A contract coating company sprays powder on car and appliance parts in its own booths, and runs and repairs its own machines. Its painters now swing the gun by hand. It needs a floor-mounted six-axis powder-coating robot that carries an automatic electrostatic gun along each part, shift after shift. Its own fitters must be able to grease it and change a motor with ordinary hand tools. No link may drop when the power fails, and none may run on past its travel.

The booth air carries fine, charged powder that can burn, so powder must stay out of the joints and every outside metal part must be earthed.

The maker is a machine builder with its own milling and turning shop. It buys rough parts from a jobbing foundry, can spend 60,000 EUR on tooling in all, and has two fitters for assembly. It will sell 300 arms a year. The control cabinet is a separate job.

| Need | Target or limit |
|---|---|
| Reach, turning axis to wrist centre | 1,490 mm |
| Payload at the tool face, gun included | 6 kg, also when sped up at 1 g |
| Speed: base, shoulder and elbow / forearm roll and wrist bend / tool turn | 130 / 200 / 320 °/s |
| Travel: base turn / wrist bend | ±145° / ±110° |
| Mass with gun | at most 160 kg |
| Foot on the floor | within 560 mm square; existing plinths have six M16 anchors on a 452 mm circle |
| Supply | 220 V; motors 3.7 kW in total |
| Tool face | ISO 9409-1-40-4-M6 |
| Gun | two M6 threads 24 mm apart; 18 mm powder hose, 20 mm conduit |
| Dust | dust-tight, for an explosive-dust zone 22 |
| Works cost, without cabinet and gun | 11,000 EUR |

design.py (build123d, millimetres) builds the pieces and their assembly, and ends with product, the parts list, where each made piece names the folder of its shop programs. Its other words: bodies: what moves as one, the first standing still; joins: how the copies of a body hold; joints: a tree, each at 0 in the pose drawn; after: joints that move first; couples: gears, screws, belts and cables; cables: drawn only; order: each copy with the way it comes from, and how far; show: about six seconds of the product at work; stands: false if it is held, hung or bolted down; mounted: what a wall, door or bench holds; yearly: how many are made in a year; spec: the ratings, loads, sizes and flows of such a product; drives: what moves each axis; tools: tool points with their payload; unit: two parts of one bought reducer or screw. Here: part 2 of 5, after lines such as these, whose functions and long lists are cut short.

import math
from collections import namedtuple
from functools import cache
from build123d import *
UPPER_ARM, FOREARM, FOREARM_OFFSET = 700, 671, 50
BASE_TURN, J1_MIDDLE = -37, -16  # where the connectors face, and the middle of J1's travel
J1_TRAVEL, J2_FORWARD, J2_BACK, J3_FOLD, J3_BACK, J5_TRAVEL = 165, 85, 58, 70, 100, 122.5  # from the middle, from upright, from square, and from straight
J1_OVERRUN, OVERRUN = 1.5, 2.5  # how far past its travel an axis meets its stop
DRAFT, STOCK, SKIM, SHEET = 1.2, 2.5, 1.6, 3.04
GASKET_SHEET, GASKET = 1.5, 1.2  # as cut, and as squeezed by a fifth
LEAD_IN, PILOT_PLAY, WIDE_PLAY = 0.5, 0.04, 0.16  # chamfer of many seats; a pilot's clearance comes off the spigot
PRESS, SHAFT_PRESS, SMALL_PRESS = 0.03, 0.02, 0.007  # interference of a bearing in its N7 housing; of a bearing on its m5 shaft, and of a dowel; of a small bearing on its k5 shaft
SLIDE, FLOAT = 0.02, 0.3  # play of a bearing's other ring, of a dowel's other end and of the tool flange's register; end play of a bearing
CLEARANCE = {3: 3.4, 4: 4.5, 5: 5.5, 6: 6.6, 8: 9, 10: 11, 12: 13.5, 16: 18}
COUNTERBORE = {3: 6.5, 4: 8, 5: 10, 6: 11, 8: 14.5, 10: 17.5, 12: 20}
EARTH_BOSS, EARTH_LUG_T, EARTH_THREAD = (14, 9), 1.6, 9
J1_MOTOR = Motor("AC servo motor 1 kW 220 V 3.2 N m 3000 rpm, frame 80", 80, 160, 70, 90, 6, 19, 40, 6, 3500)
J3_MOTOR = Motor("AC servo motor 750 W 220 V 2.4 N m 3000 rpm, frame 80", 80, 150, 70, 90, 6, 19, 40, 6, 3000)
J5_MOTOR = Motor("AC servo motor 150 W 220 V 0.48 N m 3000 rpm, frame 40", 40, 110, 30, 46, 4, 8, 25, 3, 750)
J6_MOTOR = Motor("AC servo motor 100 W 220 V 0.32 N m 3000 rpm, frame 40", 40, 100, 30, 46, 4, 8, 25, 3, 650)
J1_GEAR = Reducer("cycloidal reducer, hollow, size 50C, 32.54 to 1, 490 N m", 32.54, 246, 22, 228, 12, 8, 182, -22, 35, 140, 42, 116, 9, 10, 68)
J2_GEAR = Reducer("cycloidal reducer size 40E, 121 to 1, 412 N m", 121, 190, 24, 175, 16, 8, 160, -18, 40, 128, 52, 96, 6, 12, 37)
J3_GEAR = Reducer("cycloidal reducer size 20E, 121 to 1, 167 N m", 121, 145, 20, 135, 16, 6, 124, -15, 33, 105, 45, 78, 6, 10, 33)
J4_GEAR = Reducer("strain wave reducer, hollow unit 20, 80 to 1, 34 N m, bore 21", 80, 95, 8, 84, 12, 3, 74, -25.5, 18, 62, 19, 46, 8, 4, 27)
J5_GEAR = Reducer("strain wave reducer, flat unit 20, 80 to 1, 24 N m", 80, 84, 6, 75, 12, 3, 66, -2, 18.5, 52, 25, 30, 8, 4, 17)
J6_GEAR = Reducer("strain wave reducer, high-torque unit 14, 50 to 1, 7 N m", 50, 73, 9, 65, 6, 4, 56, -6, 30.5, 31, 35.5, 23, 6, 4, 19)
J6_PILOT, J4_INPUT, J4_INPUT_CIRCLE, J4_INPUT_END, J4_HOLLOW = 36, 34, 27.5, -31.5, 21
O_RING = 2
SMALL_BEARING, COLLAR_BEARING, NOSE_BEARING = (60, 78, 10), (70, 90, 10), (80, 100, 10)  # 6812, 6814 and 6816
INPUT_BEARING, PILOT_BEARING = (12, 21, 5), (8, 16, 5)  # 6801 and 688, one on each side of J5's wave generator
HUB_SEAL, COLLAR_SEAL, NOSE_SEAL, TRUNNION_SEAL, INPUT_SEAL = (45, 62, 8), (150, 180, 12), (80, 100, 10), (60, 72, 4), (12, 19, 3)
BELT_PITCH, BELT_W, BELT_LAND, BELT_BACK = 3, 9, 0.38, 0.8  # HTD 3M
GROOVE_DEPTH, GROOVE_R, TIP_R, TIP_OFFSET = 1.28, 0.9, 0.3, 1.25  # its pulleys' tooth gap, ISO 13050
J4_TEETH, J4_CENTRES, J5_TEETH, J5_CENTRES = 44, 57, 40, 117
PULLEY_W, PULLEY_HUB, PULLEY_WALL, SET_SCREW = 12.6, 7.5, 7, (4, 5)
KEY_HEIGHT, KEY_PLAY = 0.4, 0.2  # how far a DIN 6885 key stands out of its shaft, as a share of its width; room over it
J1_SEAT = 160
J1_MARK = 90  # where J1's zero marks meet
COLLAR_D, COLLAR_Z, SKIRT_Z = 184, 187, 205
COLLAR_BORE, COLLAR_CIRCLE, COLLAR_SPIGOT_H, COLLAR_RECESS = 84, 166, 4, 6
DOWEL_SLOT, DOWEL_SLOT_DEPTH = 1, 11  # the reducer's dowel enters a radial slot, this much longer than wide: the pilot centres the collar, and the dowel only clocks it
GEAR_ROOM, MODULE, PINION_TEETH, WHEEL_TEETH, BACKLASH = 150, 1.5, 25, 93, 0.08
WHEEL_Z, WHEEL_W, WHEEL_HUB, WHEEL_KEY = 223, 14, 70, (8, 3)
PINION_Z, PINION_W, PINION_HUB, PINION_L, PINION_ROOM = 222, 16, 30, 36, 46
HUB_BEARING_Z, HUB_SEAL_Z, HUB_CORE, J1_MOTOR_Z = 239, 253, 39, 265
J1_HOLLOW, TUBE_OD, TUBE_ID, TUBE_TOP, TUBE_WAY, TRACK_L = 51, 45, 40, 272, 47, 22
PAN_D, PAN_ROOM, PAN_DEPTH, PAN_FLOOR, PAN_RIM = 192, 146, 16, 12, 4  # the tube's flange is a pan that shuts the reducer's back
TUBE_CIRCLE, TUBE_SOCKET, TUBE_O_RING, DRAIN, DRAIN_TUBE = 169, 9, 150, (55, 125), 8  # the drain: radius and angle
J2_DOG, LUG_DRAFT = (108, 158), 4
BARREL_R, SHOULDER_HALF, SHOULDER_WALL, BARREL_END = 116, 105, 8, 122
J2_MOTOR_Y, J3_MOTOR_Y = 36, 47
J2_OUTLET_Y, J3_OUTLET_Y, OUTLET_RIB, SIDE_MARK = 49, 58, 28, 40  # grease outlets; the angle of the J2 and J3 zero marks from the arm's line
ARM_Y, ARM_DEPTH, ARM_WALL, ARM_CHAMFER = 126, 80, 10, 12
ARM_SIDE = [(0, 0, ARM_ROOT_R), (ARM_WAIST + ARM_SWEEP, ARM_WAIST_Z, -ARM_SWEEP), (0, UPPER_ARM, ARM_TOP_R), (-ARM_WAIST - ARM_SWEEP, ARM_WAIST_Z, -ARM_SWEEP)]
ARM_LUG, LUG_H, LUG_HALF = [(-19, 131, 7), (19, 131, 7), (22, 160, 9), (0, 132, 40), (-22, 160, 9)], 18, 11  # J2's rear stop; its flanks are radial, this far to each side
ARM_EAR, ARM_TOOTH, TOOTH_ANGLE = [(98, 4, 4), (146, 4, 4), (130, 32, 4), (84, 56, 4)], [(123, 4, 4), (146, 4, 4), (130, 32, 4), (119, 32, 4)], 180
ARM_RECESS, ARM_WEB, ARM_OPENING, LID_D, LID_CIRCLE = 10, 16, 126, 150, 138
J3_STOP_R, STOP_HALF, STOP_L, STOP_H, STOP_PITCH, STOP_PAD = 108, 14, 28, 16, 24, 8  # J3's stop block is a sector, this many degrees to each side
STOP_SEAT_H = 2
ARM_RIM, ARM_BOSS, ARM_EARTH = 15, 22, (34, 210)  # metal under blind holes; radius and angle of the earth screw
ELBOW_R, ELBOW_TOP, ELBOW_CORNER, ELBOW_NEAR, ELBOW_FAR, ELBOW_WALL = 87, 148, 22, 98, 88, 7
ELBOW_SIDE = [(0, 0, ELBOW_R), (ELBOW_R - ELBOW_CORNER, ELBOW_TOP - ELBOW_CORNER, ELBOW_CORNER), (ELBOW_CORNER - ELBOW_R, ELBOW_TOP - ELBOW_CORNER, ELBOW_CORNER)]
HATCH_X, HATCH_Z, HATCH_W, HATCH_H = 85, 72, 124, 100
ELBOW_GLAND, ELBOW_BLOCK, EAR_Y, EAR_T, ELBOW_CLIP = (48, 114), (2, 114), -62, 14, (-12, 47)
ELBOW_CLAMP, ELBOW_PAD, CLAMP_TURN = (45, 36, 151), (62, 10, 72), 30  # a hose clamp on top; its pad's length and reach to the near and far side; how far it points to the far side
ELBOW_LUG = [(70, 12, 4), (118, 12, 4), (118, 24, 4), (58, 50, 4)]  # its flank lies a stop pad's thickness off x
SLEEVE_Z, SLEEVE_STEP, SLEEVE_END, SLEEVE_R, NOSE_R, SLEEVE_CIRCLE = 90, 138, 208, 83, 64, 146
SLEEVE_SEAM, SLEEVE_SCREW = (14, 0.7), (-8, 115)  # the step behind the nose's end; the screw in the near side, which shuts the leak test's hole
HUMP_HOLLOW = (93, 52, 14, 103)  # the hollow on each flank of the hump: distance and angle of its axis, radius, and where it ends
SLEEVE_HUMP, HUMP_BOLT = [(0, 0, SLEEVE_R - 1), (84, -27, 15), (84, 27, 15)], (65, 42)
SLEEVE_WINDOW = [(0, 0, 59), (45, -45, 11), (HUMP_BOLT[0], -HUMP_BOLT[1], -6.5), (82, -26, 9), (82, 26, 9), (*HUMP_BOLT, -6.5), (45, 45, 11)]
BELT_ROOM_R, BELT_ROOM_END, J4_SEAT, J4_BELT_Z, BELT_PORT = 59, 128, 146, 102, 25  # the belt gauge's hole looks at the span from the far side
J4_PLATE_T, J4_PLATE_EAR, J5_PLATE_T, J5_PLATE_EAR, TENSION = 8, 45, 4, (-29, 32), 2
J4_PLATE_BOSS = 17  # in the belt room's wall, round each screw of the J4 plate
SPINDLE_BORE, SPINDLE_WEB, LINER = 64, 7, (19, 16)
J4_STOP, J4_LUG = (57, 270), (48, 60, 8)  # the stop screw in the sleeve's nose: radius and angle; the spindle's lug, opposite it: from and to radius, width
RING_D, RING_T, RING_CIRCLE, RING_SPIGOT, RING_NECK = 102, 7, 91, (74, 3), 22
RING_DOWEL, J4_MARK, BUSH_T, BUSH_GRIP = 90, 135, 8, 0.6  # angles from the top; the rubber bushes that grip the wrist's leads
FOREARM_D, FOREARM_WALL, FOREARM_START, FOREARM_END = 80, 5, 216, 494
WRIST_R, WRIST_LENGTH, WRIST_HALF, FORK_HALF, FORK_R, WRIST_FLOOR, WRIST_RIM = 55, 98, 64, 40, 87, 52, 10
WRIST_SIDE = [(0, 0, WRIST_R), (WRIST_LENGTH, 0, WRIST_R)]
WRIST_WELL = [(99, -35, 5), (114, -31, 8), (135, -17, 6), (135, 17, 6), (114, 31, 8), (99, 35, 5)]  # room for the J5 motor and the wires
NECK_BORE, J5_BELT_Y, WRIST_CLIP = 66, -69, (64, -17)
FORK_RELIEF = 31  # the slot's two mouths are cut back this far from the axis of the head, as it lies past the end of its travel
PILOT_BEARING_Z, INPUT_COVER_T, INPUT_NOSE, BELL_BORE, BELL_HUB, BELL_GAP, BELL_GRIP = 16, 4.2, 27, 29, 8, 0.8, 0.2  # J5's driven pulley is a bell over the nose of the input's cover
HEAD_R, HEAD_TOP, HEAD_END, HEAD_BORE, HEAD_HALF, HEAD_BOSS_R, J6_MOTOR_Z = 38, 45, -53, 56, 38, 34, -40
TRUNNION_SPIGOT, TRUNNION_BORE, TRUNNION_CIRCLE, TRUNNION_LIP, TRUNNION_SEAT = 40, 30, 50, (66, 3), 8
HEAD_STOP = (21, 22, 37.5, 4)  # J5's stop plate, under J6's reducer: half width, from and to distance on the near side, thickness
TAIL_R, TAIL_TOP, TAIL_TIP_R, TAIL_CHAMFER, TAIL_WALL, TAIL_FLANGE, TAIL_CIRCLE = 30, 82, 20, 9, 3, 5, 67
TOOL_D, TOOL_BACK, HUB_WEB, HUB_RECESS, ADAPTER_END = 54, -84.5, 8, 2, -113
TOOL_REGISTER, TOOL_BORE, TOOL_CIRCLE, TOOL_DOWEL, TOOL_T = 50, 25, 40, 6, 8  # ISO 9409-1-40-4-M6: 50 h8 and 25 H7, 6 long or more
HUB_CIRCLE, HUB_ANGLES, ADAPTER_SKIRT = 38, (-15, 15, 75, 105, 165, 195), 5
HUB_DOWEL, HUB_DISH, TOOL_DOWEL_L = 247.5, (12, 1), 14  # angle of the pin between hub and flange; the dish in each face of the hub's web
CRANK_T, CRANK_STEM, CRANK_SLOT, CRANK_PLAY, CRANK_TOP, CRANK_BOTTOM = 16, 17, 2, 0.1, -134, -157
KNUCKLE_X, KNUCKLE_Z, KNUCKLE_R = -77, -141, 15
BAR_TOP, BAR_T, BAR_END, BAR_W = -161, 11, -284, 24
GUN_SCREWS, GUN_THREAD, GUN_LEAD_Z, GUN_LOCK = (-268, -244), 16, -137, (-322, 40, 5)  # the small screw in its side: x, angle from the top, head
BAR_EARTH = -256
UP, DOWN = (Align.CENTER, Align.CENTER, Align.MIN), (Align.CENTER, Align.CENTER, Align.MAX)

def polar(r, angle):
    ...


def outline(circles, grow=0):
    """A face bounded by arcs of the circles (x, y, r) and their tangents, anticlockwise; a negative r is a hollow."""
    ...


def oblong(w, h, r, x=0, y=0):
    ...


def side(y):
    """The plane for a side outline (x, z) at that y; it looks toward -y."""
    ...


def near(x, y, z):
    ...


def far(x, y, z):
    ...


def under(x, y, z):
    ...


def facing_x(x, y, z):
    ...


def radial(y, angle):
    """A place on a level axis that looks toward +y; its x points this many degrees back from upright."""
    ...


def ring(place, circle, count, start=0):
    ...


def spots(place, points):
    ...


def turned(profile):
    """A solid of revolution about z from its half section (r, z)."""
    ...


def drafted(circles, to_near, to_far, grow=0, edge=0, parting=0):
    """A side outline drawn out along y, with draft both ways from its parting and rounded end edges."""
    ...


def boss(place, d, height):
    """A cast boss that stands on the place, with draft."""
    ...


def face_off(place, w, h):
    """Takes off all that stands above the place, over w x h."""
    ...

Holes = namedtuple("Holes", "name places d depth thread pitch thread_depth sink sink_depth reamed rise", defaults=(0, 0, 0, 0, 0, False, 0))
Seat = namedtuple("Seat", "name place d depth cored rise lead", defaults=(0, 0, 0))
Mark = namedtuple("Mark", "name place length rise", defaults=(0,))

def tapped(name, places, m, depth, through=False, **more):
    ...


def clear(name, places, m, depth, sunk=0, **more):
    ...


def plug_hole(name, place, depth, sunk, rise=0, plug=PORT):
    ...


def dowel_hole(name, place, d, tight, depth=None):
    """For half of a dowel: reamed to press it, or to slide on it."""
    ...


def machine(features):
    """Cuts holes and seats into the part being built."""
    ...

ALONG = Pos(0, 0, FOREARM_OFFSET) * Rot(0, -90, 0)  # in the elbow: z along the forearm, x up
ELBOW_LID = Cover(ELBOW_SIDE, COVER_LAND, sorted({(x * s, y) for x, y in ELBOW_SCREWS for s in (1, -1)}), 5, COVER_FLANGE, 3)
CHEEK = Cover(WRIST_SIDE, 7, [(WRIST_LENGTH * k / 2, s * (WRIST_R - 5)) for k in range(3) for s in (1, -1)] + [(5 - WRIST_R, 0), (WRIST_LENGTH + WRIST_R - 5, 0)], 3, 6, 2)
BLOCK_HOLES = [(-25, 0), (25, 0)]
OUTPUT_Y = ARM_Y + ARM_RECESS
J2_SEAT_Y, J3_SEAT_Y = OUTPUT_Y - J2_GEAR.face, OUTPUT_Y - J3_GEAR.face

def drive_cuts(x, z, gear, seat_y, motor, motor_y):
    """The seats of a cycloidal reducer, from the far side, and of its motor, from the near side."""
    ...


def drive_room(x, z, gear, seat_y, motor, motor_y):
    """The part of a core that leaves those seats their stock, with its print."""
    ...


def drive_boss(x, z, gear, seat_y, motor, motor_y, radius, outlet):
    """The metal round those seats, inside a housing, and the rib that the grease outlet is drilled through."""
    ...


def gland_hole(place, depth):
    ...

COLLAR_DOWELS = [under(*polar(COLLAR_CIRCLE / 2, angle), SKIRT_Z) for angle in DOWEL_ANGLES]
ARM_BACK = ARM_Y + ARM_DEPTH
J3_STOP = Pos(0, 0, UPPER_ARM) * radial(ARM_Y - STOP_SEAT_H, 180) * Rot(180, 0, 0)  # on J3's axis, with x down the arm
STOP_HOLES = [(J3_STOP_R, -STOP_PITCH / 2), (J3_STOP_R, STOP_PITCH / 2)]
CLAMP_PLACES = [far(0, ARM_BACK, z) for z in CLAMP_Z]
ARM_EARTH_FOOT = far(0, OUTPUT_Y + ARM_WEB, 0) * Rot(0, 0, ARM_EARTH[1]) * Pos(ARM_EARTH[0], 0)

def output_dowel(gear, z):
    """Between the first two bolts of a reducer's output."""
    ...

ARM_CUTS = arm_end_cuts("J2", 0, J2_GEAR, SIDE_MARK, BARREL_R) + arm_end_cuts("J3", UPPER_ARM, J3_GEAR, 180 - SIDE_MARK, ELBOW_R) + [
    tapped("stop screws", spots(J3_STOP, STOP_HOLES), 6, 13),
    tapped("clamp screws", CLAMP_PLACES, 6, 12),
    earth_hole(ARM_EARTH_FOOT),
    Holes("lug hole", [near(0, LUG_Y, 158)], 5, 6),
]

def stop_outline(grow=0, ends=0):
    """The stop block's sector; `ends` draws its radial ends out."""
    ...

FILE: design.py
@cache
def upper_arm_blank():
    with BuildPart() as blank:
        add(drafted(ARM_SIDE, ARM_DEPTH / 2, ARM_DEPTH / 2, parting=ARM_Y + ARM_DEPTH / 2))
        chamfer(blank.edges().group_by(Axis.Y)[0], ARM_CHAMFER)
        fillet(blank.edges().group_by(Axis.Y)[-1], 8)
        extrude(side(ARM_Y + 1) * outline(ARM_LUG, 0.8), amount=LUG_H + 1, taper=LUG_DRAFT)
        fillet(blank.edges().group_by(Axis.Y)[0], 2.5)
        extrude(radial(ARM_Y + ARM_DEPTH / 2, TOOTH_ANGLE) * outline(ARM_EAR, 2.4), amount=ARM_DEPTH / 2, dir=(0, -1, 0), taper=DRAFT)
        extrude(radial(ARM_Y + 1, TOOTH_ANGLE) * outline(ARM_TOOTH, 0.8), amount=LUG_H + 1, dir=(0, -1, 0), taper=LUG_DRAFT)
        extrude(J3_STOP * Pos(0, 0, -STOP_SEAT_H - 1) * stop_outline(5, STOP_PAD + 4), amount=STOP_SEAT_H + 1 + SKIM, taper=LUG_DRAFT)
    return blank.part


@cache
def upper_arm_room():
    half = ARM_DEPTH / 2 - ARM_WALL
    with BuildPart() as room:
        add(drafted(ARM_SIDE, half, half, 1 - ARM_WALL, edge=7, parting=ARM_Y + ARM_DEPTH / 2))
        for z, gear in ((0, J2_GEAR), (UPPER_ARM, J3_GEAR)):
            add(far(0, 0, z) * turned([(0, ARM_Y), (gear.out / 2 + 26, ARM_Y), (gear.out / 2 + 6, OUTPUT_Y + ARM_WEB + 2), (0, OUTPUT_Y + ARM_WEB + 2)]), mode=Mode.SUBTRACT)
            add(far(0, 0, z) * turned([(0, ARM_BACK - ARM_RIM), (LID_D / 2, ARM_BACK - ARM_RIM), (LID_D / 2 + 24, ARM_BACK), (0, ARM_BACK)]), mode=Mode.SUBTRACT)
            add(far(0, 0, z) * turned([(0, ARM_BACK - 20), (ARM_OPENING / 2, ARM_BACK - 20), (ARM_OPENING / 2, ARM_BACK), (ARM_OPENING / 2 - 2, ARM_BACK + 35), (0, ARM_BACK + 35)]))
        with Locations(*CLAMP_PLACES, *spots(J3_STOP, STOP_HOLES)):
            Cone(7, 11.5, ARM_BOSS, align=DOWN, mode=Mode.SUBTRACT)
        with Locations(ARM_EARTH_FOOT):
            Cylinder(EARTH_BOSS[0] / 2, EARTH_BOSS[1], align=UP, mode=Mode.SUBTRACT)
    return room.part


def make_upper_arm():
    with BuildPart() as arm:
        add(upper_arm_blank())
        add(upper_arm_room(), mode=Mode.SUBTRACT)
        face_off(J3_STOP * Pos(J3_STOP_R, 0), 80, 120)
        machine(ARM_CUTS)
    return arm.part


# ================================================================ elbow
J3_DRIVE = (0, 0, J3_GEAR, J3_SEAT_Y, J3_MOTOR, J3_MOTOR_Y)
ELBOW_FACE = near(0, -ELBOW_NEAR, 0)
SLEEVE_FACE = ALONG * Pos(0, 0, SLEEVE_Z)
HATCH = facing_x(HATCH_X, 0, HATCH_Z)
HATCH_SCREWS = [(i * (HATCH_W / 2 - 6), j * (HATCH_H / 2 - 10)) for i in (-1, 1) for j in (-1, 0, 1)]
HATCH_OPENING = [(-38, -26, 12), (0, -27, 12), (38, -26, 12), (38, 26, 12), (0, 27, 12), (-38, 26, 12)]
SLEEVE_BOLTS = [(x, s * y) for x, y in (HUMP_BOLT, *(polar(SLEEVE_CIRCLE / 2, angle) for angle in (60, 112, 158))) for s in (1, -1)]
SLEEVE_DOWELS = [polar(SLEEVE_CIRCLE / 2, angle) for angle in (90, 270)]
J3_OUTLET, ELBOW_EARS = facing_x(HATCH_X, J3_OUTLET_Y, 0), spots(near(ELBOW_BLOCK[0], EAR_Y - SKIM, ELBOW_BLOCK[1]), BLOCK_HOLES)
J3_LUGS = [(J3_FOLD + OVERRUN + STOP_HALF - 180, 1), (180 - STOP_HALF - J3_BACK - OVERRUN, -1)]  # each flank's angle from upright, and the side that its lug lies on
ELBOW_FACED = ELBOW_FAR - 3  # the seats of sleeve and hatch end short of the lugs
ELBOW_CLAMP_PLACE = Pos(*ELBOW_CLAMP) * Rot(0, 0, CLAMP_TURN - 90)
ELBOW_CUTS = drive_cuts(*J3_DRIVE) + [
    tapped("cover screws", spots(ELBOW_FACE, ELBOW_LID.points), ELBOW_LID.screw, 9),
    tapped("sleeve bolts", spots(SLEEVE_FACE, SLEEVE_BOLTS), 6, 12),
    Holes("sleeve dowels", spots(SLEEVE_FACE, SLEEVE_DOWELS), 6 - SHAFT_PRESS, 9, reamed=True),
    tapped("hatch screws", spots(HATCH, HATCH_SCREWS), 4, 8),
    gland_hole(far(ELBOW_GLAND[0], ELBOW_FAR, ELBOW_GLAND[1]), ELBOW_WALL + 3),
    tapped("junction screws", ELBOW_EARS, 4, EAR_T + SKIM, through=True, sink=16, sink_depth=SKIM),
    tapped("clip post", [near(ELBOW_CLIP[0], J3_MOTOR_Y, ELBOW_CLIP[1])], 4, 8),
    tapped("clamp screw", [ELBOW_CLAMP_PLACE], 6, 12),
    plug_hole("J3 outlet", J3_OUTLET, HATCH_X - J3_MOTOR.pilot / 2 + 1, 4),
    Mark("J3 zero", radial(BARREL_END, 180 - SIDE_MARK) * Pos(ELBOW_R - 9, 0), 9),
]


def lug_outline(hand):
    return [(x, hand * y, r) for x, y, r in ELBOW_LUG[::hand]]


@cache
def elbow_blank():
    body = drafted(ELBOW_SIDE, ELBOW_NEAR + STOCK, ELBOW_FAR, 1.5)
    with BuildPart() as blank:
        add(body)
        fillet(blank.edges().group_by(Axis.Y)[-1], 6)
        boss(far(0, ELBOW_FAR - 10, 0), 2 * ELBOW_R - 4, BARREL_END + STOCK - ELBOW_FAR + 10)
        pad = extrude(ALONG * Pos(0, 0, 50) * outline(SLEEVE_HUMP, 0.5), amount=60, mode=Mode.PRIVATE)
        add(pad & drafted(oblong(2 * (SLEEVE_Z + 4), 400, 10), 100, 100))
        (x, _, z), (length, to_near, to_far) = ELBOW_CLAMP, ELBOW_PAD
        add(drafted(oblong(length, 11, 3, x, z - 2), to_near, to_far))
        for angle, hand in J3_LUGS:  # they meet the J3 stop, and overhang the sides
            lug = extrude(radial(ELBOW_FAR - 10, angle) * outline(lug_outline(hand), 0.8), amount=BARREL_END + STOCK - ELBOW_FAR + 10, taper=DRAFT, mode=Mode.PRIVATE)
            add(lug & body)
            add(split(lug, side(ELBOW_FAR), keep=Keep.BOTTOM, mode=Mode.PRIVATE))
    return blank.part


@cache
def elbow_room():
    with BuildPart() as room:
        add(drafted(ELBOW_SIDE, ELBOW_NEAR - 16, ELBOW_FAR - ELBOW_WALL - 2, 1.5 - ELBOW_WALL, edge=5))
        add(drive_boss(*J3_DRIVE, ELBOW_R, J3_OUTLET), mode=Mode.SUBTRACT)
        for ear in ELBOW_EARS:  # they carry the junction block
            extrude(ear * Pos(0, 0, -SKIM - 2) * outline([(0, 0, 7), (0, ELBOW_TOP - ELBOW_BLOCK[1], 10)]), amount=2 - EAR_T, mode=Mode.SUBTRACT)
            with Locations(ear):
                Cylinder(6.5, SKIM + 2, align=DOWN, mode=Mode.SUBTRACT)
        with Locations(ELBOW_CLAMP_PLACE):
            Cone(7, 11.5, ARM_BOSS, align=DOWN, mode=Mode.SUBTRACT)
        extrude(ALONG * Pos(0, 0, SLEEVE_Z - 19) * outline(SLEEVE_HUMP, 4), amount=30, mode=Mode.SUBTRACT)
        extrude(HATCH * Pos(0, 0, -14) * outline(oblong(HATCH_W + 4, HATCH_H + 4, 8)), amount=20, mode=Mode.SUBTRACT)
        extrude(side(20 - ELBOW_NEAR) * outline(ELBOW_SIDE, -16.5), amount=55, taper=2)
        front = extrude(ALONG * Pos(0, 0, SLEEVE_Z - 25) * outline(SLEEVE_WINDOW), amount=70, mode=Mode.PRIVATE)
        back = extrude(HATCH * Pos(0, 0, -20) * outline(HATCH_OPENING), amount=60, mode=Mode.PRIVATE)
        add((front + back) & drafted(oblong(2 * SLEEVE_Z + 60, 400, 10), 100, 100))
        add(drive_room(*J3_DRIVE))
    return room.part


def make_elbow():
    with BuildPart() as elbow:
        add(elbow_blank())
        add(elbow_room(), mode=Mode.SUBTRACT)
        face_off(ELBOW_FACE, 400, 400)
        face_off(far(0, BARREL_END, 0), 300, 300)
        face_off(SLEEVE_FACE * Pos(0, ELBOW_FACED - 150), 300, 300)
        face_off(HATCH * Pos(ELBOW_FACED - 150, 0), 300, 400)
        face_off(ELBOW_CLAMP_PLACE, 200, 200)
        machine(ELBOW_CUTS)
    return elbow.part


# ================================================================ J4 sleeve: z along the forearm, x up
J4_PLATE_SCREWS = [(J4_PLATE_EAR, s * J4_PLATE_EAR) for s in (1, -1)]
NOSE_BEARING_Z = SLEEVE_END - NOSE_SEAL[2] - 1 - NOSE_BEARING[2]


def sleeve_port(name, place, up):
    """A hole into the belt's room, shut by a sunk screw."""
    return tapped(name, [place * Pos(up, 0, math.sqrt(SLEEVE_R ** 2 - up ** 2))], 4, 14, sink=COUNTERBORE[4], sink_depth=4.5, rise=2)._replace(depth=SLEEVE_R - BELT_ROOM_R + 4)


SLEEVE_CUTS = [
    Seat("flange room", under(0, 0, BELT_ROOM_END), J4_GEAR.od + 2, J4_SEAT - BELT_ROOM_END, J4_GEAR.od - 8, rise=0.5),
    Seat("reducer pilot", under(0, 0, J4_SEAT), J4_GEAR.body, 13, J4_GEAR.body - 8, lead=LEAD_IN),
    Seat("bearing and seal", Pos(0, 0, SLEEVE_END), NOSE_BEARING[1] - PRESS, SLEEVE_END - NOSE_BEARING_Z, NOSE_BEARING[1] - 10, lead=1),
    tapped("reducer screws", ring(under(0, 0, J4_SEAT), J4_GEAR.circle, J4_GEAR.count), J4_GEAR.screw, 7),
    tapped("plate screws", spots(under(0, 0, SLEEVE_Z), J4_PLATE_SCREWS), 5, 14),
    Holes("dowels", spots(under(0, 0, SLEEVE_Z), SLEEVE_DOWELS), 6 + SLIDE, 9, reamed=True),
    clear("bolts", spots(Pos(0, 0, SLEEVE_STEP), SLEEVE_BOLTS), 6, SLEEVE_STEP - SLEEVE_Z, 13, rise=3),
    sleeve_port("test port", near(0, 0, SLEEVE_SCREW[1]), SLEEVE_SCREW[0]),
    sleeve_port("belt port", far(0, 0, J4_BELT_Z), BELT_PORT),
    tapped("stop screw", [Pos(*polar(*J4_STOP), SLEEVE_END)], 6, 14),
    Mark("J4 zero", Rot(0, 0, J4_MARK) * Pos(RING_D / 2 + 3, 0, SLEEVE_END), NOSE_R - RING_D / 2 - 3),
]


@cache
def sleeve_blank():
    start, seam, step = SLEEVE_Z - STOCK, SLEEVE_END - SLEEVE_SEAM[0], SLEEVE_SEAM[1]
    with BuildPart() as blank:
        with BuildSketch(Plane.XZ) as section:
            Polygon((0, start), (SLEEVE_R + 0.5, start), (SLEEVE_R - 1, SLEEVE_STEP), (NOSE_R + 1, SLEEVE_STEP), (NOSE_R - 0.2, seam), (NOSE_R - 0.2 - step, seam),
                    (NOSE_R - 0.6 - step, SLEEVE_END + STOCK), (0, SLEEVE_END + STOCK), align=None)
            fillet([v for v in section.vertices() if abs(v.Y - SLEEVE_STEP) < 0.1], 2.5)
        revolve(axis=Axis.Z)
        with BuildPart() as hump:
            extrude(Pos(0, 0, start) * outline(SLEEVE_HUMP, 0.5), amount=SLEEVE_STEP - 4 - start, taper=2)
            fillet(hump.edges().group_by(Axis.Z)[-1], 8)
        at, angle, r, foot = HUMP_HOLLOW
        with Locations(*[(*polar(at, s * angle), foot) for s in (1, -1)]):
            add(turned([(0, 0), (r - 6, 0), (r, 5), (r + 1, SLEEVE_STEP + 1 - foot), (0, SLEEVE_STEP + 1 - foot)]), mode=Mode.SUBTRACT)
        for x, d, end in ((0, 2 * BELT_ROOM_R, BELT_ROOM_END), (J4_CENTRES, 60, BELT_ROOM_END - 6), (0, J4_GEAR.od - 4, J4_SEAT - STOCK)):  # belt room
            with Locations((x, 0, start)):
                Cone(d / 2 + 1, d / 2 - 1, end - start, align=UP, mode=Mode.SUBTRACT)
        for place in spots(under(0, 0, BELT_ROOM_END), J4_PLATE_SCREWS):
            boss(place, J4_PLATE_BOSS, BELT_ROOM_END - start)
        Hole(J4_GEAR.body / 2 - 3)
        with Locations((0, 0, SLEEVE_END + STOCK)):  # room for the spindle
            Cone(NOSE_BEARING[1] / 2 - 5, NOSE_BEARING[1] / 2 - 3, SLEEVE_END + STOCK - J4_SEAT - 12, align=DOWN, mode=Mode.SUBTRACT)
    return blank.part


def make_sleeve():
    with BuildPart() as sleeve:
        add(sleeve_blank())
        face_off(under(0, 0, SLEEVE_Z), 300, 300)
        face_off(Pos(0, 0, SLEEVE_END), 300, 300)
        machine(SLEEVE_CUTS)
    return sleeve.part


# ================================================================ wrist body: origin on J5, x toward the elbow
NECK_X = FOREARM - FOREARM_END
NECK = facing_x(NECK_X, 0, 0)
CHEEKS = [near(0, -WRIST_HALF, 0), far(0, WRIST_HALF, 0)]
J5_PLATE_SCREWS = [(J5_PLATE_EAR[0], s * J5_PLATE_EAR[1]) for s in (1, -1)]
J5_MOTOR_PLACE = near(J5_CENTRES, -WRIST_FLOOR, 0)
# J5's two stop screws reach into the slot, and touch the flanks of the head's stop plate past the end of its travel
J5_STOPS = [Rot(0, 90 - s * (J5_TRAVEL + OVERRUN), 0) * near(s * (HEAD_STOP[0] + 3), -WRIST_FLOOR, HEAD_END - J6_GEAR.flange - HEAD_STOP[3] / 2) for s in (1, -1)]
WRIST_CUTS = [
    Seat("reducer pilot", near(0, -WRIST_FLOOR, 0), J5_GEAR.body, WRIST_FLOOR - FORK_HALF + 0.5, lead=LEAD_IN),
    Seat("trunnion bearing", far(0, WRIST_FLOOR, 0), SMALL_BEARING[1] - PRESS, TRUNNION_SEAT, lead=LEAD_IN),
    Seat("trunnion seal", far(0, WRIST_FLOOR - TRUNNION_SEAT, 0), TRUNNION_SEAL[1], TRUNNION_SEAL[2] + 1),
    Seat("forearm pilot", NECK, RING_SPIGOT[0], RING_SPIGOT[1] + 1, NECK_BORE - 4, lead=LEAD_IN),
    tapped("reducer screws", ring(near(0, -WRIST_FLOOR, 0), J5_GEAR.circle, J5_GEAR.count), J5_GEAR.screw, 7),
    tapped("plate screws", spots(J5_MOTOR_PLACE, J5_PLATE_SCREWS), 4, 7),
    tapped("near cover screws", spots(CHEEKS[0], CHEEK.points), CHEEK.screw, 8),
    tapped("far cover screws", spots(CHEEKS[1], CHEEK.points), CHEEK.screw, 8),
    tapped("forearm screws", ring(NECK, RING_CIRCLE, 8, 22.5), 4, 10),
    dowel_hole("forearm dowel", NECK * Pos(RING_CIRCLE / 2, 0), 4, True),
    tapped("clip screw", [far(WRIST_CLIP[0], WRIST_FLOOR, WRIST_CLIP[1])], 4, 7),
    tapped("stop screws", J5_STOPS, 6, WRIST_FLOOR - FORK_HALF + 0.5, through=True),
    Mark("J5 zero", facing_x(-WRIST_R, FORK_HALF - 1, 0) * Rot(180, 0, 0), 12, 0.5),
]


@cache
def wrist_blank():
    with BuildPart() as blank:
        add(drafted(WRIST_SIDE, WRIST_HALF + STOCK, WRIST_HALF + STOCK, 1))
        add(facing_x(0, 0, 0) * turned([(0, WRIST_LENGTH), (RING_D / 2, WRIST_LENGTH), (RING_D / 2, NECK_X + 2), (0, NECK_X + 3.5)]))
        for cheek in CHEEKS:  # rooms for the belt and the wires
            extrude(cheek * Pos(0, 0, STOCK) * outline(WRIST_SIDE, -WRIST_RIM - 2), amount=WRIST_FLOOR - WRIST_HALF, taper=3, mode=Mode.SUBTRACT)
    return blank.part


@cache
def wrist_rooms():
    """Two cores: the fork's slot, and the motor's well with the neck."""
    with BuildPart() as slot:
        add(far(0, 0, 0) * turned([(0, -FORK_HALF), (FORK_R, -FORK_HALF), (FORK_R + 0.9, 0), (FORK_R, FORK_HALF), (0, FORK_HALF)]))
        for s in (1, -1):
            add(Rot(0, 90 - s * (J5_TRAVEL + OVERRUN), 0) * drafted(oblong(2 * FORK_RELIEF, 50, 3, 0, -FORK_R), FORK_HALF, FORK_HALF, 0.9))
    with BuildPart() as well:
        add(drafted(WRIST_WELL, WRIST_HALF + 15, WRIST_HALF + 15, 1.2))
        add(facing_x(0, 0, 0) * turned([(0, J5_CENTRES - 5), (NECK_BORE / 2, J5_CENTRES - 5), (NECK_BORE / 2, NECK_X + 30), (0, NECK_X + 32)]))
    return slot.part, well.part


def make_wrist_body():
    with BuildPart() as body:
        add(wrist_blank())
        for room in wrist_rooms():
            add(room, mode=Mode.SUBTRACT)
        face_off(NECK, 200, 200)
        for cheek in CHEEKS:
            face_off(cheek, 400, 200)
            extrude(cheek * outline(WRIST_SIDE, -WRIST_RIM), amount=WRIST_FLOOR - WRIST_HALF, mode=Mode.SUBTRACT)
        machine(WRIST_CUTS)
    return body.part


# ================================================================ tilting head: origin on J5, the tool toward -z
J5_OUTPUT_Y = J5_GEAR.face - J5_GEAR.flange - WRIST_FLOOR
HEAD_WEB = -J5_OUTPUT_Y - HEAD_BORE / 2 - 0.5  # the J5 screws bear on a flat just outside the motor's room
HEAD_CUTS = [
    Seat("motor room", Pos(0, 0, HEAD_TOP), HEAD_BORE, HEAD_TOP - J6_MOTOR_Z, 20, lead=LEAD_IN),
    Seat("reducer pilot", under(0, 0, HEAD_END), J6_PILOT, 6.5, 20, lead=LEAD_IN),
    Seat("motor pilot", under(0, 0, HEAD_END + 6.5), J6_MOTOR.pilot, J6_MOTOR_Z - HEAD_END - 6, 20),
    Seat("J5 output pilot", near(0, -HEAD_HALF, 0), J5_GEAR.out, HEAD_HALF + J5_OUTPUT_Y, lead=LEAD_IN),
    Seat("trunnion pilot", far(0, HEAD_HALF, 0), TRUNNION_SPIGOT, HEAD_HALF - J5_OUTPUT_Y - HEAD_WEB, lead=LEAD_IN),
    clear("J5 output screws", ring(near(0, J5_OUTPUT_Y, 0), J5_GEAR.out_circle, J5_GEAR.out_count, 22.5), J5_GEAR.out_screw, HEAD_WEB),
    tapped("trunnion screws", ring(far(0, HEAD_HALF, 0), TRUNNION_CIRCLE, 4, 45), 4, 8),
    tapped("reducer screws", ring(under(0, 0, HEAD_END), J6_GEAR.circle, J6_GEAR.count), J6_GEAR.screw, 9),
    clear("motor screws", ring(under(0, 0, HEAD_END), J6_MOTOR.circle, 4, 45), J6_MOTOR.screw, J6_MOTOR_Z - HEAD_END, 6),
    tapped("cap screws", ring(Pos(0, 0, HEAD_TOP), TAIL_CIRCLE, 4, 45), 3, 7.5),
    Mark("J5 and J6 zero", Rot(0, 0, 90) * under(HEAD_R - 3, 0, HEAD_END), 4),
]


@cache
def head_blank():
    with BuildPart() as blank:
        Cylinder(HEAD_R, 2 * (HEAD_TOP - HEAD_END))
        add(drafted(oblong(4 * HEAD_R, HEAD_TOP - HEAD_END + 2 * STOCK + 1, 5, 0, (HEAD_TOP + HEAD_END) / 2), 50, 50), mode=Mode.INTERSECT)
        for place in (near(0, 0, 0), far(0, 0, 0)):
            boss(place, 2 * HEAD_BOSS_R + 2, HEAD_HALF + STOCK)
    return blank.part


@cache
def head_room():
    r = HEAD_BORE / 2 - STOCK
    return turned([(0, HEAD_END - 26), (12, HEAD_END - 25), (12, J6_MOTOR_Z + STOCK), (r, J6_MOTOR_Z + STOCK), (r, HEAD_TOP + 30), (0, HEAD_TOP + 31)])


def make_head():
    with BuildPart() as head:
        add(head_blank())
        add(head_room(), mode=Mode.SUBTRACT)
        for place in (Pos(0, 0, HEAD_TOP), under(0, 0, HEAD_END), near(0, -HEAD_HALF, 0), far(0, HEAD_HALF, 0)):
            face_off(place, 150, 150)
        machine(HEAD_CUTS)
    return head.part


# ================================================================ turned pieces: a half section, and the holes drilled after
def turned_piece(profile, cuts=()):
    with BuildPart() as part:
        with BuildSketch(Plane.XZ):
            Polygon(*profile, align=None)
        revolve(axis=Axis.Z)
        machine(cuts)
    return part.part


def broken(profile, size=LEAD_IN):
    """The half section with a chamfer on each corner that is marked by a third value."""
    out = []
    for before, corner, after in zip(profile[-1:] + profile, profile, profile[1:] + profile[:1]):
        at = Vector(*corner[:2])
        out += [tuple(at + (Vector(*other[:2]) - at).normalized() * size)[:2] for other in (before, after)] if len(corner) > 2 else [corner]
    return out


def spigot(d):
    return (d - (PILOT_PLAY if d < 100 else WIDE_PLAY)) / 2


C = "chamfer"
J1_GEAR_Z = J1_SEAT - J1_GEAR.flange
J1_FACE = J1_GEAR_Z + J1_GEAR.face
COLLAR_TOP, COLLAR_LIP, COLLAR_SEAT = SKIRT_Z + COLLAR_SPIGOT_H, J1_FACE - COLLAR_RECESS, (COLLAR_BEARING[1] + SLIDE) / 2
COLLAR_BEARING_Z = COLLAR_TOP - COLLAR_BEARING[2]
COLLAR_TRACK = COLLAR_SEAL[0] / 2


def collar_section(stock=0):
    """Stock is left on the three rounds that are ground in line: the reducer's pilot, the bearing's seat and the seal's track."""
    recess, track, pilot, seat = J1_GEAR.out / 2 - stock, COLLAR_TRACK + stock, spigot(GEAR_ROOM), COLLAR_SEAT - stock
    return broken([(COLLAR_BORE / 2, J1_FACE, C), (recess, J1_FACE), (recess, COLLAR_LIP, C), (track - 0.8, COLLAR_LIP), (track, COLLAR_LIP + 1.5), (track, COLLAR_Z),
                   (COLLAR_D / 2, COLLAR_Z, C), (COLLAR_D / 2, SKIRT_Z, C), (pilot, SKIRT_Z), (pilot, COLLAR_TOP, C),
                   (seat, COLLAR_TOP, C), (seat, COLLAR_BEARING_Z), (COLLAR_BORE / 2, COLLAR_BEARING_Z)])


COLLAR_CUTS = [
    tapped("carrier bolts", ring(under(0, 0, J1_FACE), J1_GEAR.out_circle, J1_GEAR.out_count), J1_GEAR.out_screw, 17),
    clear("shoulder bolts", ring(under(0, 0, COLLAR_Z), COLLAR_CIRCLE, 8, 22.5), 8, SKIRT_Z - COLLAR_Z, 8.5),
    dowel_hole("shoulder dowels", COLLAR_DOWELS[0], 8, True)._replace(places=[place * Rot(180, 0, 0) for place in COLLAR_DOWELS]),
    Mark("J1 zero", Rot(0, 0, J1_MARK - J1_MIDDLE) * under(COLLAR_D / 2 - 2, 0, COLLAR_Z), 3),
]


def carrier_slot():
    """The mouth of the slot for the dowel of J1's reducer."""
    with BuildSketch(output_dowel(J1_GEAR, J1_FACE) * Rot(0, 0, 180 / J1_GEAR.out_count) * Rot(180, 0, 0)) as slot:
        SlotCenterToCenter(DOWEL_SLOT, 8 + SLIDE)
    return slot.sketch.face()

def make_collar():
    mouth = carrier_slot()
    with BuildPart() as collar:
        add(turned_piece(collar_section(), COLLAR_CUTS))
        extrude(mouth, amount=DOWEL_SLOT_DEPTH, dir=(0, 0, 1), mode=Mode.SUBTRACT)
    return collar.part


def gear_face(teeth):
    """Involute spur teeth, 20 degrees, the first on +x."""
    pitch_r = MODULE * teeth / 2
    base_r, tip_r, root_r = pitch_r * math.cos(math.radians(20)), pitch_r + MODULE, pitch_r - 1.25 * MODULE
    involute = lambda r: math.sqrt(max((r / base_r) ** 2 - 1, 0)) - math.acos(min(base_r / r, 1))
    half = lambda r: math.degrees((math.pi * MODULE / 2 - BACKLASH) / (2 * pitch_r) + involute(pitch_r) - involute(r))
    edges = []
    for k in range(teeth):
        on = lambda r, s, k=k: polar(r, 360 * k / teeth + s * half(r))
        edges += [Edge.make_three_point_arc(on(root_r, -1), on(pitch_r, -1), on(tip_r, -1)), Edge.make_line(on(tip_r, -1), on(tip_r, 1)),
                  Edge.make_three_point_arc(on(tip_r, 1), on(pitch_r, 1), on(root_r, 1)), Edge.make_line(on(root_r, 1), on(root_r, -1, k + 1))]
    return Face(Wire(edges))


def gear_blank(teeth, width, bore, hub, length):
    tip_r = MODULE * (teeth / 2 + 1)
    return broken([(bore / 2, 0, C), (tip_r, 0), (tip_r, width), (hub / 2, width), (hub / 2, length, C), (bore / 2, length, C)])


def spur_gear(teeth, width, bore, hub, length, key):
    with BuildPart() as gear:
        extrude(gear_face(teeth), amount=length)
        add(turned(gear_blank(teeth + 1, width, bore, hub, length)), mode=Mode.INTERSECT)
        Box(bore / 2 + key[1], key[0], length, align=(Align.MIN, Align.CENTER, Align.MIN), mode=Mode.SUBTRACT)  # DIN 6885 keyway
    return gear.part


WHEEL = (WHEEL_TEETH, WHEEL_W, SMALL_BEARING[0], WHEEL_HUB, HUB_BEARING_Z - WHEEL_Z, WHEEL_KEY)
PINION = (PINION_TEETH, PINION_W, J1_MOTOR.shaft, PINION_HUB, PINION_L, (J1_MOTOR.key, 2.8))


def make_wheel():
    return spur_gear(*WHEEL)


def make_pinion():
    return spur_gear(*PINION)


J4_GEAR_Z = J4_SEAT - J4_GEAR.flange
J4_FACE = J4_GEAR_Z + J4_GEAR.face
SPINDLE_HEAD, JOURNAL_R = FOREARM_START - RING_T, (NOSE_BEARING[0] - SLIDE) / 2
SPINDLE = broken([(LINER[0] / 2, J4_FACE, C), (J4_GEAR.body / 2 - 2, J4_FACE, C), (J4_GEAR.body / 2 - 2, J4_FACE + 9), (JOURNAL_R, J4_FACE + 18), (JOURNAL_R, SPINDLE_HEAD),
                  (RING_D / 2, SPINDLE_HEAD, C), (RING_D / 2, FOREARM_START, C), (RING_SPIGOT[0] / 2, FOREARM_START, C), (RING_SPIGOT[0] / 2, FOREARM_START - RING_SPIGOT[1] - 1),
                  (SPINDLE_BORE / 2, FOREARM_START - RING_SPIGOT[1] - 1), (SPINDLE_BORE / 2, J4_FACE + SPINDLE_WEB), (LINER[0] / 2, J4_FACE + SPINDLE_WEB, C)])
SPINDLE_CUTS = [
    clear("output screws", ring(under(0, 0, J4_FACE), J4_GEAR.out_circle, J4_GEAR.out_count), J4_GEAR.out_screw, SPINDLE_WEB),
    tapped("forearm screws", ring(Pos(0, 0, FOREARM_START), RING_CIRCLE, 8, 22.5), 4, RING_T, through=True),
    dowel_hole("forearm dowel", Pos(*polar(RING_CIRCLE / 2, RING_DOWEL), FOREARM_START), 4, True, RING_T),
    Mark("J4 zero", Rot(0, 0, J4_MARK) * Pos(RING_D / 2 - 2, 0, FOREARM_START), 3),
]


def make_spindle():
    start, end, width = J4_LUG
    with BuildPart() as spindle:
        add(turned_piece(SPINDLE, SPINDLE_CUTS))
        extrude(Pos(0, 0, SPINDLE_HEAD) * Rot(0, 0, J4_STOP[1] + 180) * outline(oblong(end - start, width, 1.5, (start + end) / 2)), amount=RING_T)
    return spindle.part


LINER_END, LINER_LIP = J4_BELT_Z - 10, J4_FACE + SPINDLE_WEB
LINER_SECTION = broken([(LINER[1] / 2, LINER_END, C), (spigot(LINER[0]), LINER_END, C), (spigot(LINER[0]), LINER_LIP), (LINER[0] / 2 + 3, LINER_LIP), (LINER[0] / 2 + 3, LINER_LIP + 2), (LINER[1] / 2, LINER_LIP + 2, C)])


def make_liner():
    return turned_piece(LINER_SECTION)


RING_PILOT_R = (RING_SPIGOT[0] - WIDE_PLAY) / 2


def ring_section(stock=0):
    """A weld-neck flange: the seam lies clear of the screws and the pilot, and a lip in the tube backs it. Stock is left on the face and the pilot."""
    pilot, lip, bore, long = RING_PILOT_R + stock, FOREARM_D / 2 - FOREARM_WALL - 0.25, SPINDLE_BORE / 2, RING_SPIGOT[1]
    return broken([(bore, -long, C), (pilot - LEAD_IN - stock, -long), (pilot, LEAD_IN + stock - long), (pilot, -stock), (RING_D / 2, -stock), (RING_D / 2, RING_T, C),
                   (FOREARM_D / 2, RING_T), (FOREARM_D / 2, RING_NECK), (lip, RING_NECK), (lip, RING_NECK + long, C), (bore, RING_NECK + long, C)])


RING_CUTS = [clear("screws", ring(Pos(0, 0, RING_T), RING_CIRCLE, 8, 22.5), 4, RING_T), dowel_hole("dowel", Pos(*polar(RING_CIRCLE / 2, RING_DOWEL), RING_T), 4, False, RING_T)]
FOREARM_TUBE_L = FOREARM_END - FOREARM_START - 2 * RING_NECK


def make_forearm_flange():
    return turned_piece(ring_section(), RING_CUTS)


def sleeve_of(bore, outside, length):
    with BuildPart() as part:
        Cylinder(outside / 2, length, align=UP)
        Hole(bore / 2)
    return part.part


def make_forearm_tube():
    return sleeve_of(FOREARM_D - 2 * FOREARM_WALL, FOREARM_D, FOREARM_TUBE_L)


# Pan and tube stand still with the reducer's case; the shoulder turns round the tube's top on a lip seal
J1_BOTTOM, J1_BACK = J1_GEAR_Z + J1_GEAR.back - 4, J1_GEAR_Z + J1_GEAR.back  # of the carrier, and of the case
PAN_Z, O_RING_FLOOR = J1_BACK - PAN_DEPTH, J1_BACK - 0.75 * O_RING
TUBE_FOOT, FLANGE_FOOT = PAN_Z - TUBE_SOCKET, PAN_Z - PAN_FLOOR
CABLE_TUBE_L = TUBE_TOP - TUBE_FOOT
TUBE_SCREWS = [polar(TUBE_CIRCLE / 2, 60 * k) for k in range(6)]
TUBE_SOCKET_R, O_RING_WALL, PAN_PILOT = (TUBE_OD + 0.1) / 2, TUBE_O_RING / 2 + O_RING, (J1_GEAR.body + WIDE_PLAY) / 2
TUBE_FLANGE_SECTION = broken([(TUBE_ID / 2, FLANGE_FOOT, C), (PAN_D / 2, FLANGE_FOOT, C), (PAN_D / 2, J1_BACK + PAN_RIM, C), (PAN_PILOT, J1_BACK + PAN_RIM, C), (PAN_PILOT, J1_BACK), (O_RING_WALL, J1_BACK),
                              (O_RING_WALL, O_RING_FLOOR), (PAN_ROOM / 2, O_RING_FLOOR), (PAN_ROOM / 2, PAN_Z), (TUBE_SOCKET_R, PAN_Z, C), (TUBE_SOCKET_R, TUBE_FOOT), (TUBE_ID / 2, TUBE_FOOT)])
J1_DRAIN = under(*polar(*DRAIN), FLANGE_FOOT)
TUBE_FLANGE_CUTS = [
    clear("screws", spots(under(0, 0, FLANGE_FOOT), TUBE_SCREWS), 5, J1_BACK - FLANGE_FOOT, 6),
    plug_hole("J1 drain", J1_DRAIN, PAN_FLOOR, 0)._replace(thread_depth=PAN_FLOOR),
]


TUBE_TRACK = [(TUBE_OD / 2 - 0.05, CABLE_TUBE_L - TRACK_L), (TUBE_OD / 2 - 0.05, CABLE_TUBE_L - 2), (TUBE_OD / 2 - 0.45, CABLE_TUBE_L)]  # ground for the lip seal, with its lead-in


def make_cable_tube():
    return turned_piece([(TUBE_ID / 2, 0), (TUBE_OD / 2, 0), (TUBE_OD / 2, CABLE_TUBE_L - TRACK_L), *TUBE_TRACK, (TUBE_ID / 2, CABLE_TUBE_L)], [])


def make_tube_flange():
    return turned_piece(TUBE_FLANGE_SECTION, TUBE_FLANGE_CUTS)


def pulley_r(teeth):
    return teeth * BELT_PITCH / math.tau - BELT_LAND


def pulley_teeth(teeth):
    """HTD teeth as an outline: each gap is a hollow between two tip radii."""
    r = pulley_r(teeth)
    tip = math.degrees(math.asin(TIP_OFFSET / (r - TIP_R)))
    gap = [(r - TIP_R, -tip, TIP_R), (r - GROOVE_DEPTH + GROOVE_R, 0, -GROOVE_R), (r - TIP_R, tip, TIP_R)]
    return [(*polar(at, 90 + 360 * (k + 0.5) / teeth + turn), size) for k in range(teeth) for at, turn, size in gap]


HOLLOW_PULLEY_Z, HOLLOW_PULLEY_W = J4_GEAR_Z + J4_INPUT_END - 12, 14
HOLLOW_PULLEY = broken([(J4_HOLLOW / 2, 0, C), (pulley_r(J4_TEETH), 0), (pulley_r(J4_TEETH), HOLLOW_PULLEY_W), (J4_INPUT / 2, HOLLOW_PULLEY_W, C), (J4_INPUT / 2, HOLLOW_PULLEY_W - 2), (J4_HOLLOW / 2, HOLLOW_PULLEY_W - 2)])
HOLLOW_PULLEY_CUTS = [clear("screws", ring(under(0, 0, 0), J4_INPUT_CIRCLE, 6), 3, HOLLOW_PULLEY_W - 2)]


def make_hollow_pulley():
    with BuildPart() as pulley:
        extrude(outline(pulley_teeth(J4_TEETH)), amount=HOLLOW_PULLEY_W)
        add(turned([(r + (r == pulley_r(J4_TEETH)), z) for r, z in HOLLOW_PULLEY]), mode=Mode.INTERSECT)
        machine(HOLLOW_PULLEY_CUTS)
    return pulley.part


# J5's input stands between two ball bearings, one in the reducer's output and one in this cover. Heights are outward from the reducer's flange
INPUT_SEAT = FLOAT - J5_GEAR.back
INPUT_SEAL_Z = INPUT_SEAT + INPUT_BEARING[2] + FLOAT
INPUT_NOSE_END = INPUT_SEAL_Z + INPUT_SEAL[2] + 1
INPUT_COVER = broken([((J5_GEAR.body + PILOT_PLAY) / 2, 0, C), (J5_GEAR.od / 2, 0, C), (J5_GEAR.od / 2, INPUT_COVER_T, C), (INPUT_NOSE / 2, INPUT_COVER_T), (INPUT_NOSE / 2, INPUT_NOSE_END, C),
                      (INPUT_SEAL[0] / 2 + 1.5, INPUT_NOSE_END), (INPUT_SEAL[0] / 2 + 1.5, INPUT_NOSE_END - 1), (INPUT_SEAL[1] / 2, INPUT_NOSE_END - 1), (INPUT_SEAL[1] / 2, INPUT_SEAL_Z, C),
                      ((INPUT_BEARING[1] + SLIDE) / 2, INPUT_SEAL_Z), ((INPUT_BEARING[1] + SLIDE) / 2, 0.1 - J5_GEAR.back, C), ((J5_GEAR.body + PILOT_PLAY) / 2, 0.1 - J5_GEAR.back)], 0.3)
INPUT_COVER_CUTS = [clear("screws", ring(Pos(0, 0, INPUT_COVER_T), J5_GEAR.circle, J5_GEAR.count), J5_GEAR.screw, INPUT_COVER_T, 2)]


def make_input_cover():
    return turned_piece(INPUT_COVER, INPUT_COVER_CUTS)


J5_BELT_Z = -J5_BELT_Y - WRIST_FLOOR - J5_GEAR.flange
BELL_RIM, BELL_SEAT = J5_BELT_Z - PULLEY_W / 2, INPUT_NOSE_END + BELL_GAP
BELL_END, BELL_KEYWAY = BELL_SEAT + BELL_HUB, J5_MOTOR.shaft / 2 + KEY_HEIGHT * J5_MOTOR.key + KEY_PLAY
BELL = broken([(BELL_BORE / 2, BELL_RIM, C), (pulley_r(J5_TEETH), BELL_RIM), (pulley_r(J5_TEETH), BELL_END), (J5_MOTOR.shaft / 2, BELL_END, C), (J5_MOTOR.shaft / 2, BELL_SEAT, C), (BELL_BORE / 2, BELL_SEAT)], 0.3)


def make_plain_pulley():
    with BuildPart() as pulley:
        extrude(Pos(0, 0, BELL_RIM) * outline(pulley_teeth(J5_TEETH)), amount=BELL_END - BELL_RIM)
        add(turned([(r + (r == pulley_r(J5_TEETH)), z) for r, z in BELL]), mode=Mode.INTERSECT)
        Box(BELL_KEYWAY, J5_MOTOR.key, BELL_END, align=(Align.MIN, Align.CENTER, Align.MIN), mode=Mode.SUBTRACT)  # DIN 6885 keyway
    return pulley.part


TRUNNION_BEARING_Y = WRIST_FLOOR - TRUNNION_SEAT
TRUNNION_L, TRUNNION_R = TRUNNION_BEARING_Y + SMALL_BEARING[2] + FLOAT - HEAD_HALF, (SMALL_BEARING[0] - SLIDE) / 2
TRUNNION = broken([(TRUNNION_BORE / 2, -4, C), (spigot(TRUNNION_SPIGOT), -4, C), (spigot(TRUNNION_SPIGOT), 0), (TRUNNION_R, 0, C), (TRUNNION_R, TRUNNION_L),
                   (TRUNNION_LIP[0] / 2, TRUNNION_L), (TRUNNION_LIP[0] / 2, TRUNNION_L + TRUNNION_LIP[1], C), (TRUNNION_BORE / 2, TRUNNION_L + TRUNNION_LIP[1], C)])
TRUNNION_CUTS = [clear("screws", ring(Pos(0, 0, TRUNNION_L + TRUNNION_LIP[1]), TRUNNION_CIRCLE, 4, 45), 4, TRUNNION_L + TRUNNION_LIP[1], 5.5)]


def make_trunnion():
    return turned_piece(TRUNNION, TRUNNION_CUTS)


TAIL_SEAT = HEAD_TOP + GASKET
TAIL = [(HEAD_BORE / 2 - 1, TAIL_SEAT), (HEAD_R, TAIL_SEAT), (HEAD_R, TAIL_SEAT + TAIL_FLANGE - 1), (HEAD_R - 1, TAIL_SEAT + TAIL_FLANGE), (TAIL_R, TAIL_SEAT + TAIL_FLANGE), (TAIL_R, TAIL_TOP - TAIL_CHAMFER),
        (TAIL_TIP_R, TAIL_TOP), (0, TAIL_TOP), (0, TAIL_TOP - TAIL_WALL - 1), (TAIL_TIP_R - 1, TAIL_TOP - TAIL_WALL - 1), (HEAD_BORE / 2 - 1, TAIL_TOP - TAIL_CHAMFER - 2)]
TAIL_CUTS = [clear("screws", ring(under(0, 0, TAIL_SEAT), TAIL_CIRCLE, 4, 45), 3, TAIL_FLANGE)]


def make_tail_cap():
    return turned_piece(TAIL, TAIL_CUTS)


J6_FACE = HEAD_END - J6_GEAR.face
HUB_FLOOR = J6_FACE - HUB_WEB
TOOL_FACE, TOOL_PIN = HUB_FLOOR - TOOL_T, (0, -TOOL_CIRCLE / 2)
HUB_SCREWS = [polar(HUB_CIRCLE / 2, -angle) for angle in HUB_ANGLES]
HUB_PIN, DISH_R = polar(HUB_CIRCLE / 2, HUB_DOWEL), HUB_DISH[0] / 2
# The hub's web is solid, and shuts the reducer's grease room
TOOL_HUB = broken([(0, HUB_FLOOR + HUB_DISH[1]), (DISH_R, HUB_FLOOR + HUB_DISH[1]), (DISH_R, HUB_FLOOR), (TOOL_REGISTER / 2, HUB_FLOOR), (TOOL_REGISTER / 2, HUB_FLOOR - HUB_RECESS, C),
                   (TOOL_D / 2, HUB_FLOOR - HUB_RECESS, C), (TOOL_D / 2, TOOL_BACK, C), (J6_GEAR.out / 2, TOOL_BACK, C), (J6_GEAR.out / 2, J6_FACE), (DISH_R, J6_FACE),
                   (DISH_R, J6_FACE - HUB_DISH[1]), (0, J6_FACE - HUB_DISH[1])])
TOOL_HUB_CUTS = [
    clear("output screws", ring(under(0, 0, HUB_FLOOR), J6_GEAR.out_circle, J6_GEAR.out_count), J6_GEAR.out_screw, HUB_WEB, 4.2),
    tapped("flange screws", spots(under(0, 0, HUB_FLOOR), HUB_SCREWS), 4, 7.5),
    dowel_hole("flange dowel", under(*HUB_PIN, HUB_FLOOR), 4, True),
    Mark("J6 zero", Rot(0, 0, 90) * Pos(TOOL_D / 2 - 4, 0, TOOL_BACK), 5),
]


def make_tool_hub():
    return turned_piece(TOOL_HUB, TOOL_HUB_CUTS)


# The flange is a plate of its own, because the heads of the reducer's screws don't pass its centring bore.
TOOL_FLANGE = broken([(TOOL_BORE / 2, TOOL_FACE, C), ((TOOL_REGISTER - SLIDE) / 2, TOOL_FACE, C), ((TOOL_REGISTER - SLIDE) / 2, HUB_FLOOR, C), (TOOL_BORE / 2, HUB_FLOOR, C)])
TOOL_FLANGE_CUTS = [
    clear("hub screws", spots(under(0, 0, TOOL_FACE), HUB_SCREWS), 4, TOOL_T, 4.2),
    tapped("tool screws", ring(under(0, 0, TOOL_FACE), TOOL_CIRCLE, 4, 45), 6, TOOL_T, through=True),
    dowel_hole("hub dowel", under(*HUB_PIN, TOOL_FACE), 4, False, TOOL_T),
    Holes("dowel", [under(*TOOL_PIN, TOOL_FACE)], TOOL_DOWEL, TOOL_T, reamed=True),
]


def make_tool_flange():
    return turned_piece(TOOL_FLANGE, TOOL_FLANGE_CUTS)


ADAPTER_TOP = TOOL_FACE + ADAPTER_SKIRT
ADAPTER = broken([(CLEARANCE[8] / 2, ADAPTER_END), (TOOL_D / 2, ADAPTER_END, C), (TOOL_D / 2, ADAPTER_TOP, C), (TOOL_REGISTER / 2, ADAPTER_TOP, C), (TOOL_REGISTER / 2, TOOL_FACE), (CLEARANCE[8] / 2, TOOL_FACE)])
ADAPTER_CUTS = [
    clear("tool screws", ring(under(0, 0, ADAPTER_END), TOOL_CIRCLE, 4, 45), 6, TOOL_FACE - ADAPTER_END, 4),
    clear("crank screw", [Pos(0, 0, TOOL_FACE)], 8, TOOL_FACE - ADAPTER_END, 1.5),
    dowel_hole("dowel", under(*TOOL_PIN, ADAPTER_END), TOOL_DOWEL, True, TOOL_FACE - ADAPTER_END),
]


def make_adapter():
    with BuildPart() as adapter:
        add(turned_piece(ADAPTER, ADAPTER_CUTS))
        with Locations((0, 0, ADAPTER_END)):  # the crank sits in this slot
            Box(TOOL_D + 2, CRANK_T + CRANK_PLAY, CRANK_SLOT, align=UP, mode=Mode.SUBTRACT)
    return adapter.part


# ================================================================ milled pieces
CRANK_SEAT = ADAPTER_END + CRANK_SLOT
CRANK_LAP = KNUCKLE_X + KNUCKLE_R + 2
CRANK_CUTS = [tapped("adapter screw", [Pos(0, 0, CRANK_SEAT)], 8, 17), tapped("knuckle", [near(KNUCKLE_X, 0, KNUCKLE_Z)], 8, CRANK_T / 2, through=True)]


def crank_side():
    half = CRANK_STEM / 2
    with BuildSketch() as shape:
        Polygon((KNUCKLE_X, CRANK_BOTTOM + 1), (half - 11, CRANK_BOTTOM + 1), (half, CRANK_BOTTOM + 10), (half, CRANK_SEAT), (-half, CRANK_SEAT), (-half, CRANK_TOP), (KNUCKLE_X, CRANK_TOP), align=None)
        with Locations((KNUCKLE_X, KNUCKLE_Z)):
            Circle(KNUCKLE_R)
        fillet([v for v in shape.vertices() if abs(v.Y - CRANK_TOP) < 0.01], 5)
    return shape.face()


def make_crank():
    with BuildPart() as crank:
        extrude(side(0) * crank_side(), amount=CRANK_T / 2, both=True)
        with Locations((CRANK_LAP, 0, KNUCKLE_Z)):  # half lap for the bar's ear
            Box(50, CRANK_T, 50, align=(Align.MAX, Align.MAX, Align.CENTER), mode=Mode.SUBTRACT)
        machine(CRANK_CUTS)
    return crank.part


BAR_CUTS = [
    clear("knuckle", [near(KNUCKLE_X, -BAR_W / 2, KNUCKLE_Z)], 8, BAR_W / 2, 4),
    clear("gun screws", [under(x, 0, BAR_TOP - BAR_T) for x in GUN_SCREWS], 6, BAR_T, 5),
    tapped("earth screw", [far(BAR_EARTH, BAR_W / 2, BAR_TOP - BAR_T / 2)], 4, EARTH_THREAD),
]


def bar_side():
    low, front, back = BAR_TOP - BAR_T, KNUCKLE_X - KNUCKLE_R, KNUCKLE_X + KNUCKLE_R
    with BuildSketch() as shape:
        with BuildLine():
            Polyline((front, KNUCKLE_Z), (front, BAR_TOP), (BAR_END, BAR_TOP), (BAR_END, low), (back, low), (back, KNUCKLE_Z))
            ThreePointArc((back, KNUCKLE_Z), (KNUCKLE_X, KNUCKLE_Z + KNUCKLE_R), (front, KNUCKLE_Z))
        make_face()
        fillet([v for v in shape.vertices() if v.X > front - 1 and v.Y < BAR_TOP + 1], 8)
    return shape.face()


def make_gun_bar():
    with BuildPart() as bar:
        extrude(side(0) * bar_side(), amount=BAR_W / 2, both=True)
        with Locations((KNUCKLE_X, 0, BAR_TOP)):  # half lap for the crank
            Box(60, BAR_W, 50, align=(Align.CENTER, Align.MIN, Align.MIN), mode=Mode.SUBTRACT)
        machine(BAR_CUTS)
    return bar.part


STOP_CUTS = [clear("screws", spots(Pos(0, 0, STOP_H), STOP_HOLES), 6, STOP_H, 7)]


def make_stop_block():
    with BuildPart() as block:
        extrude(stop_outline(), amount=STOP_H)
        machine(STOP_CUTS)
    return block.part
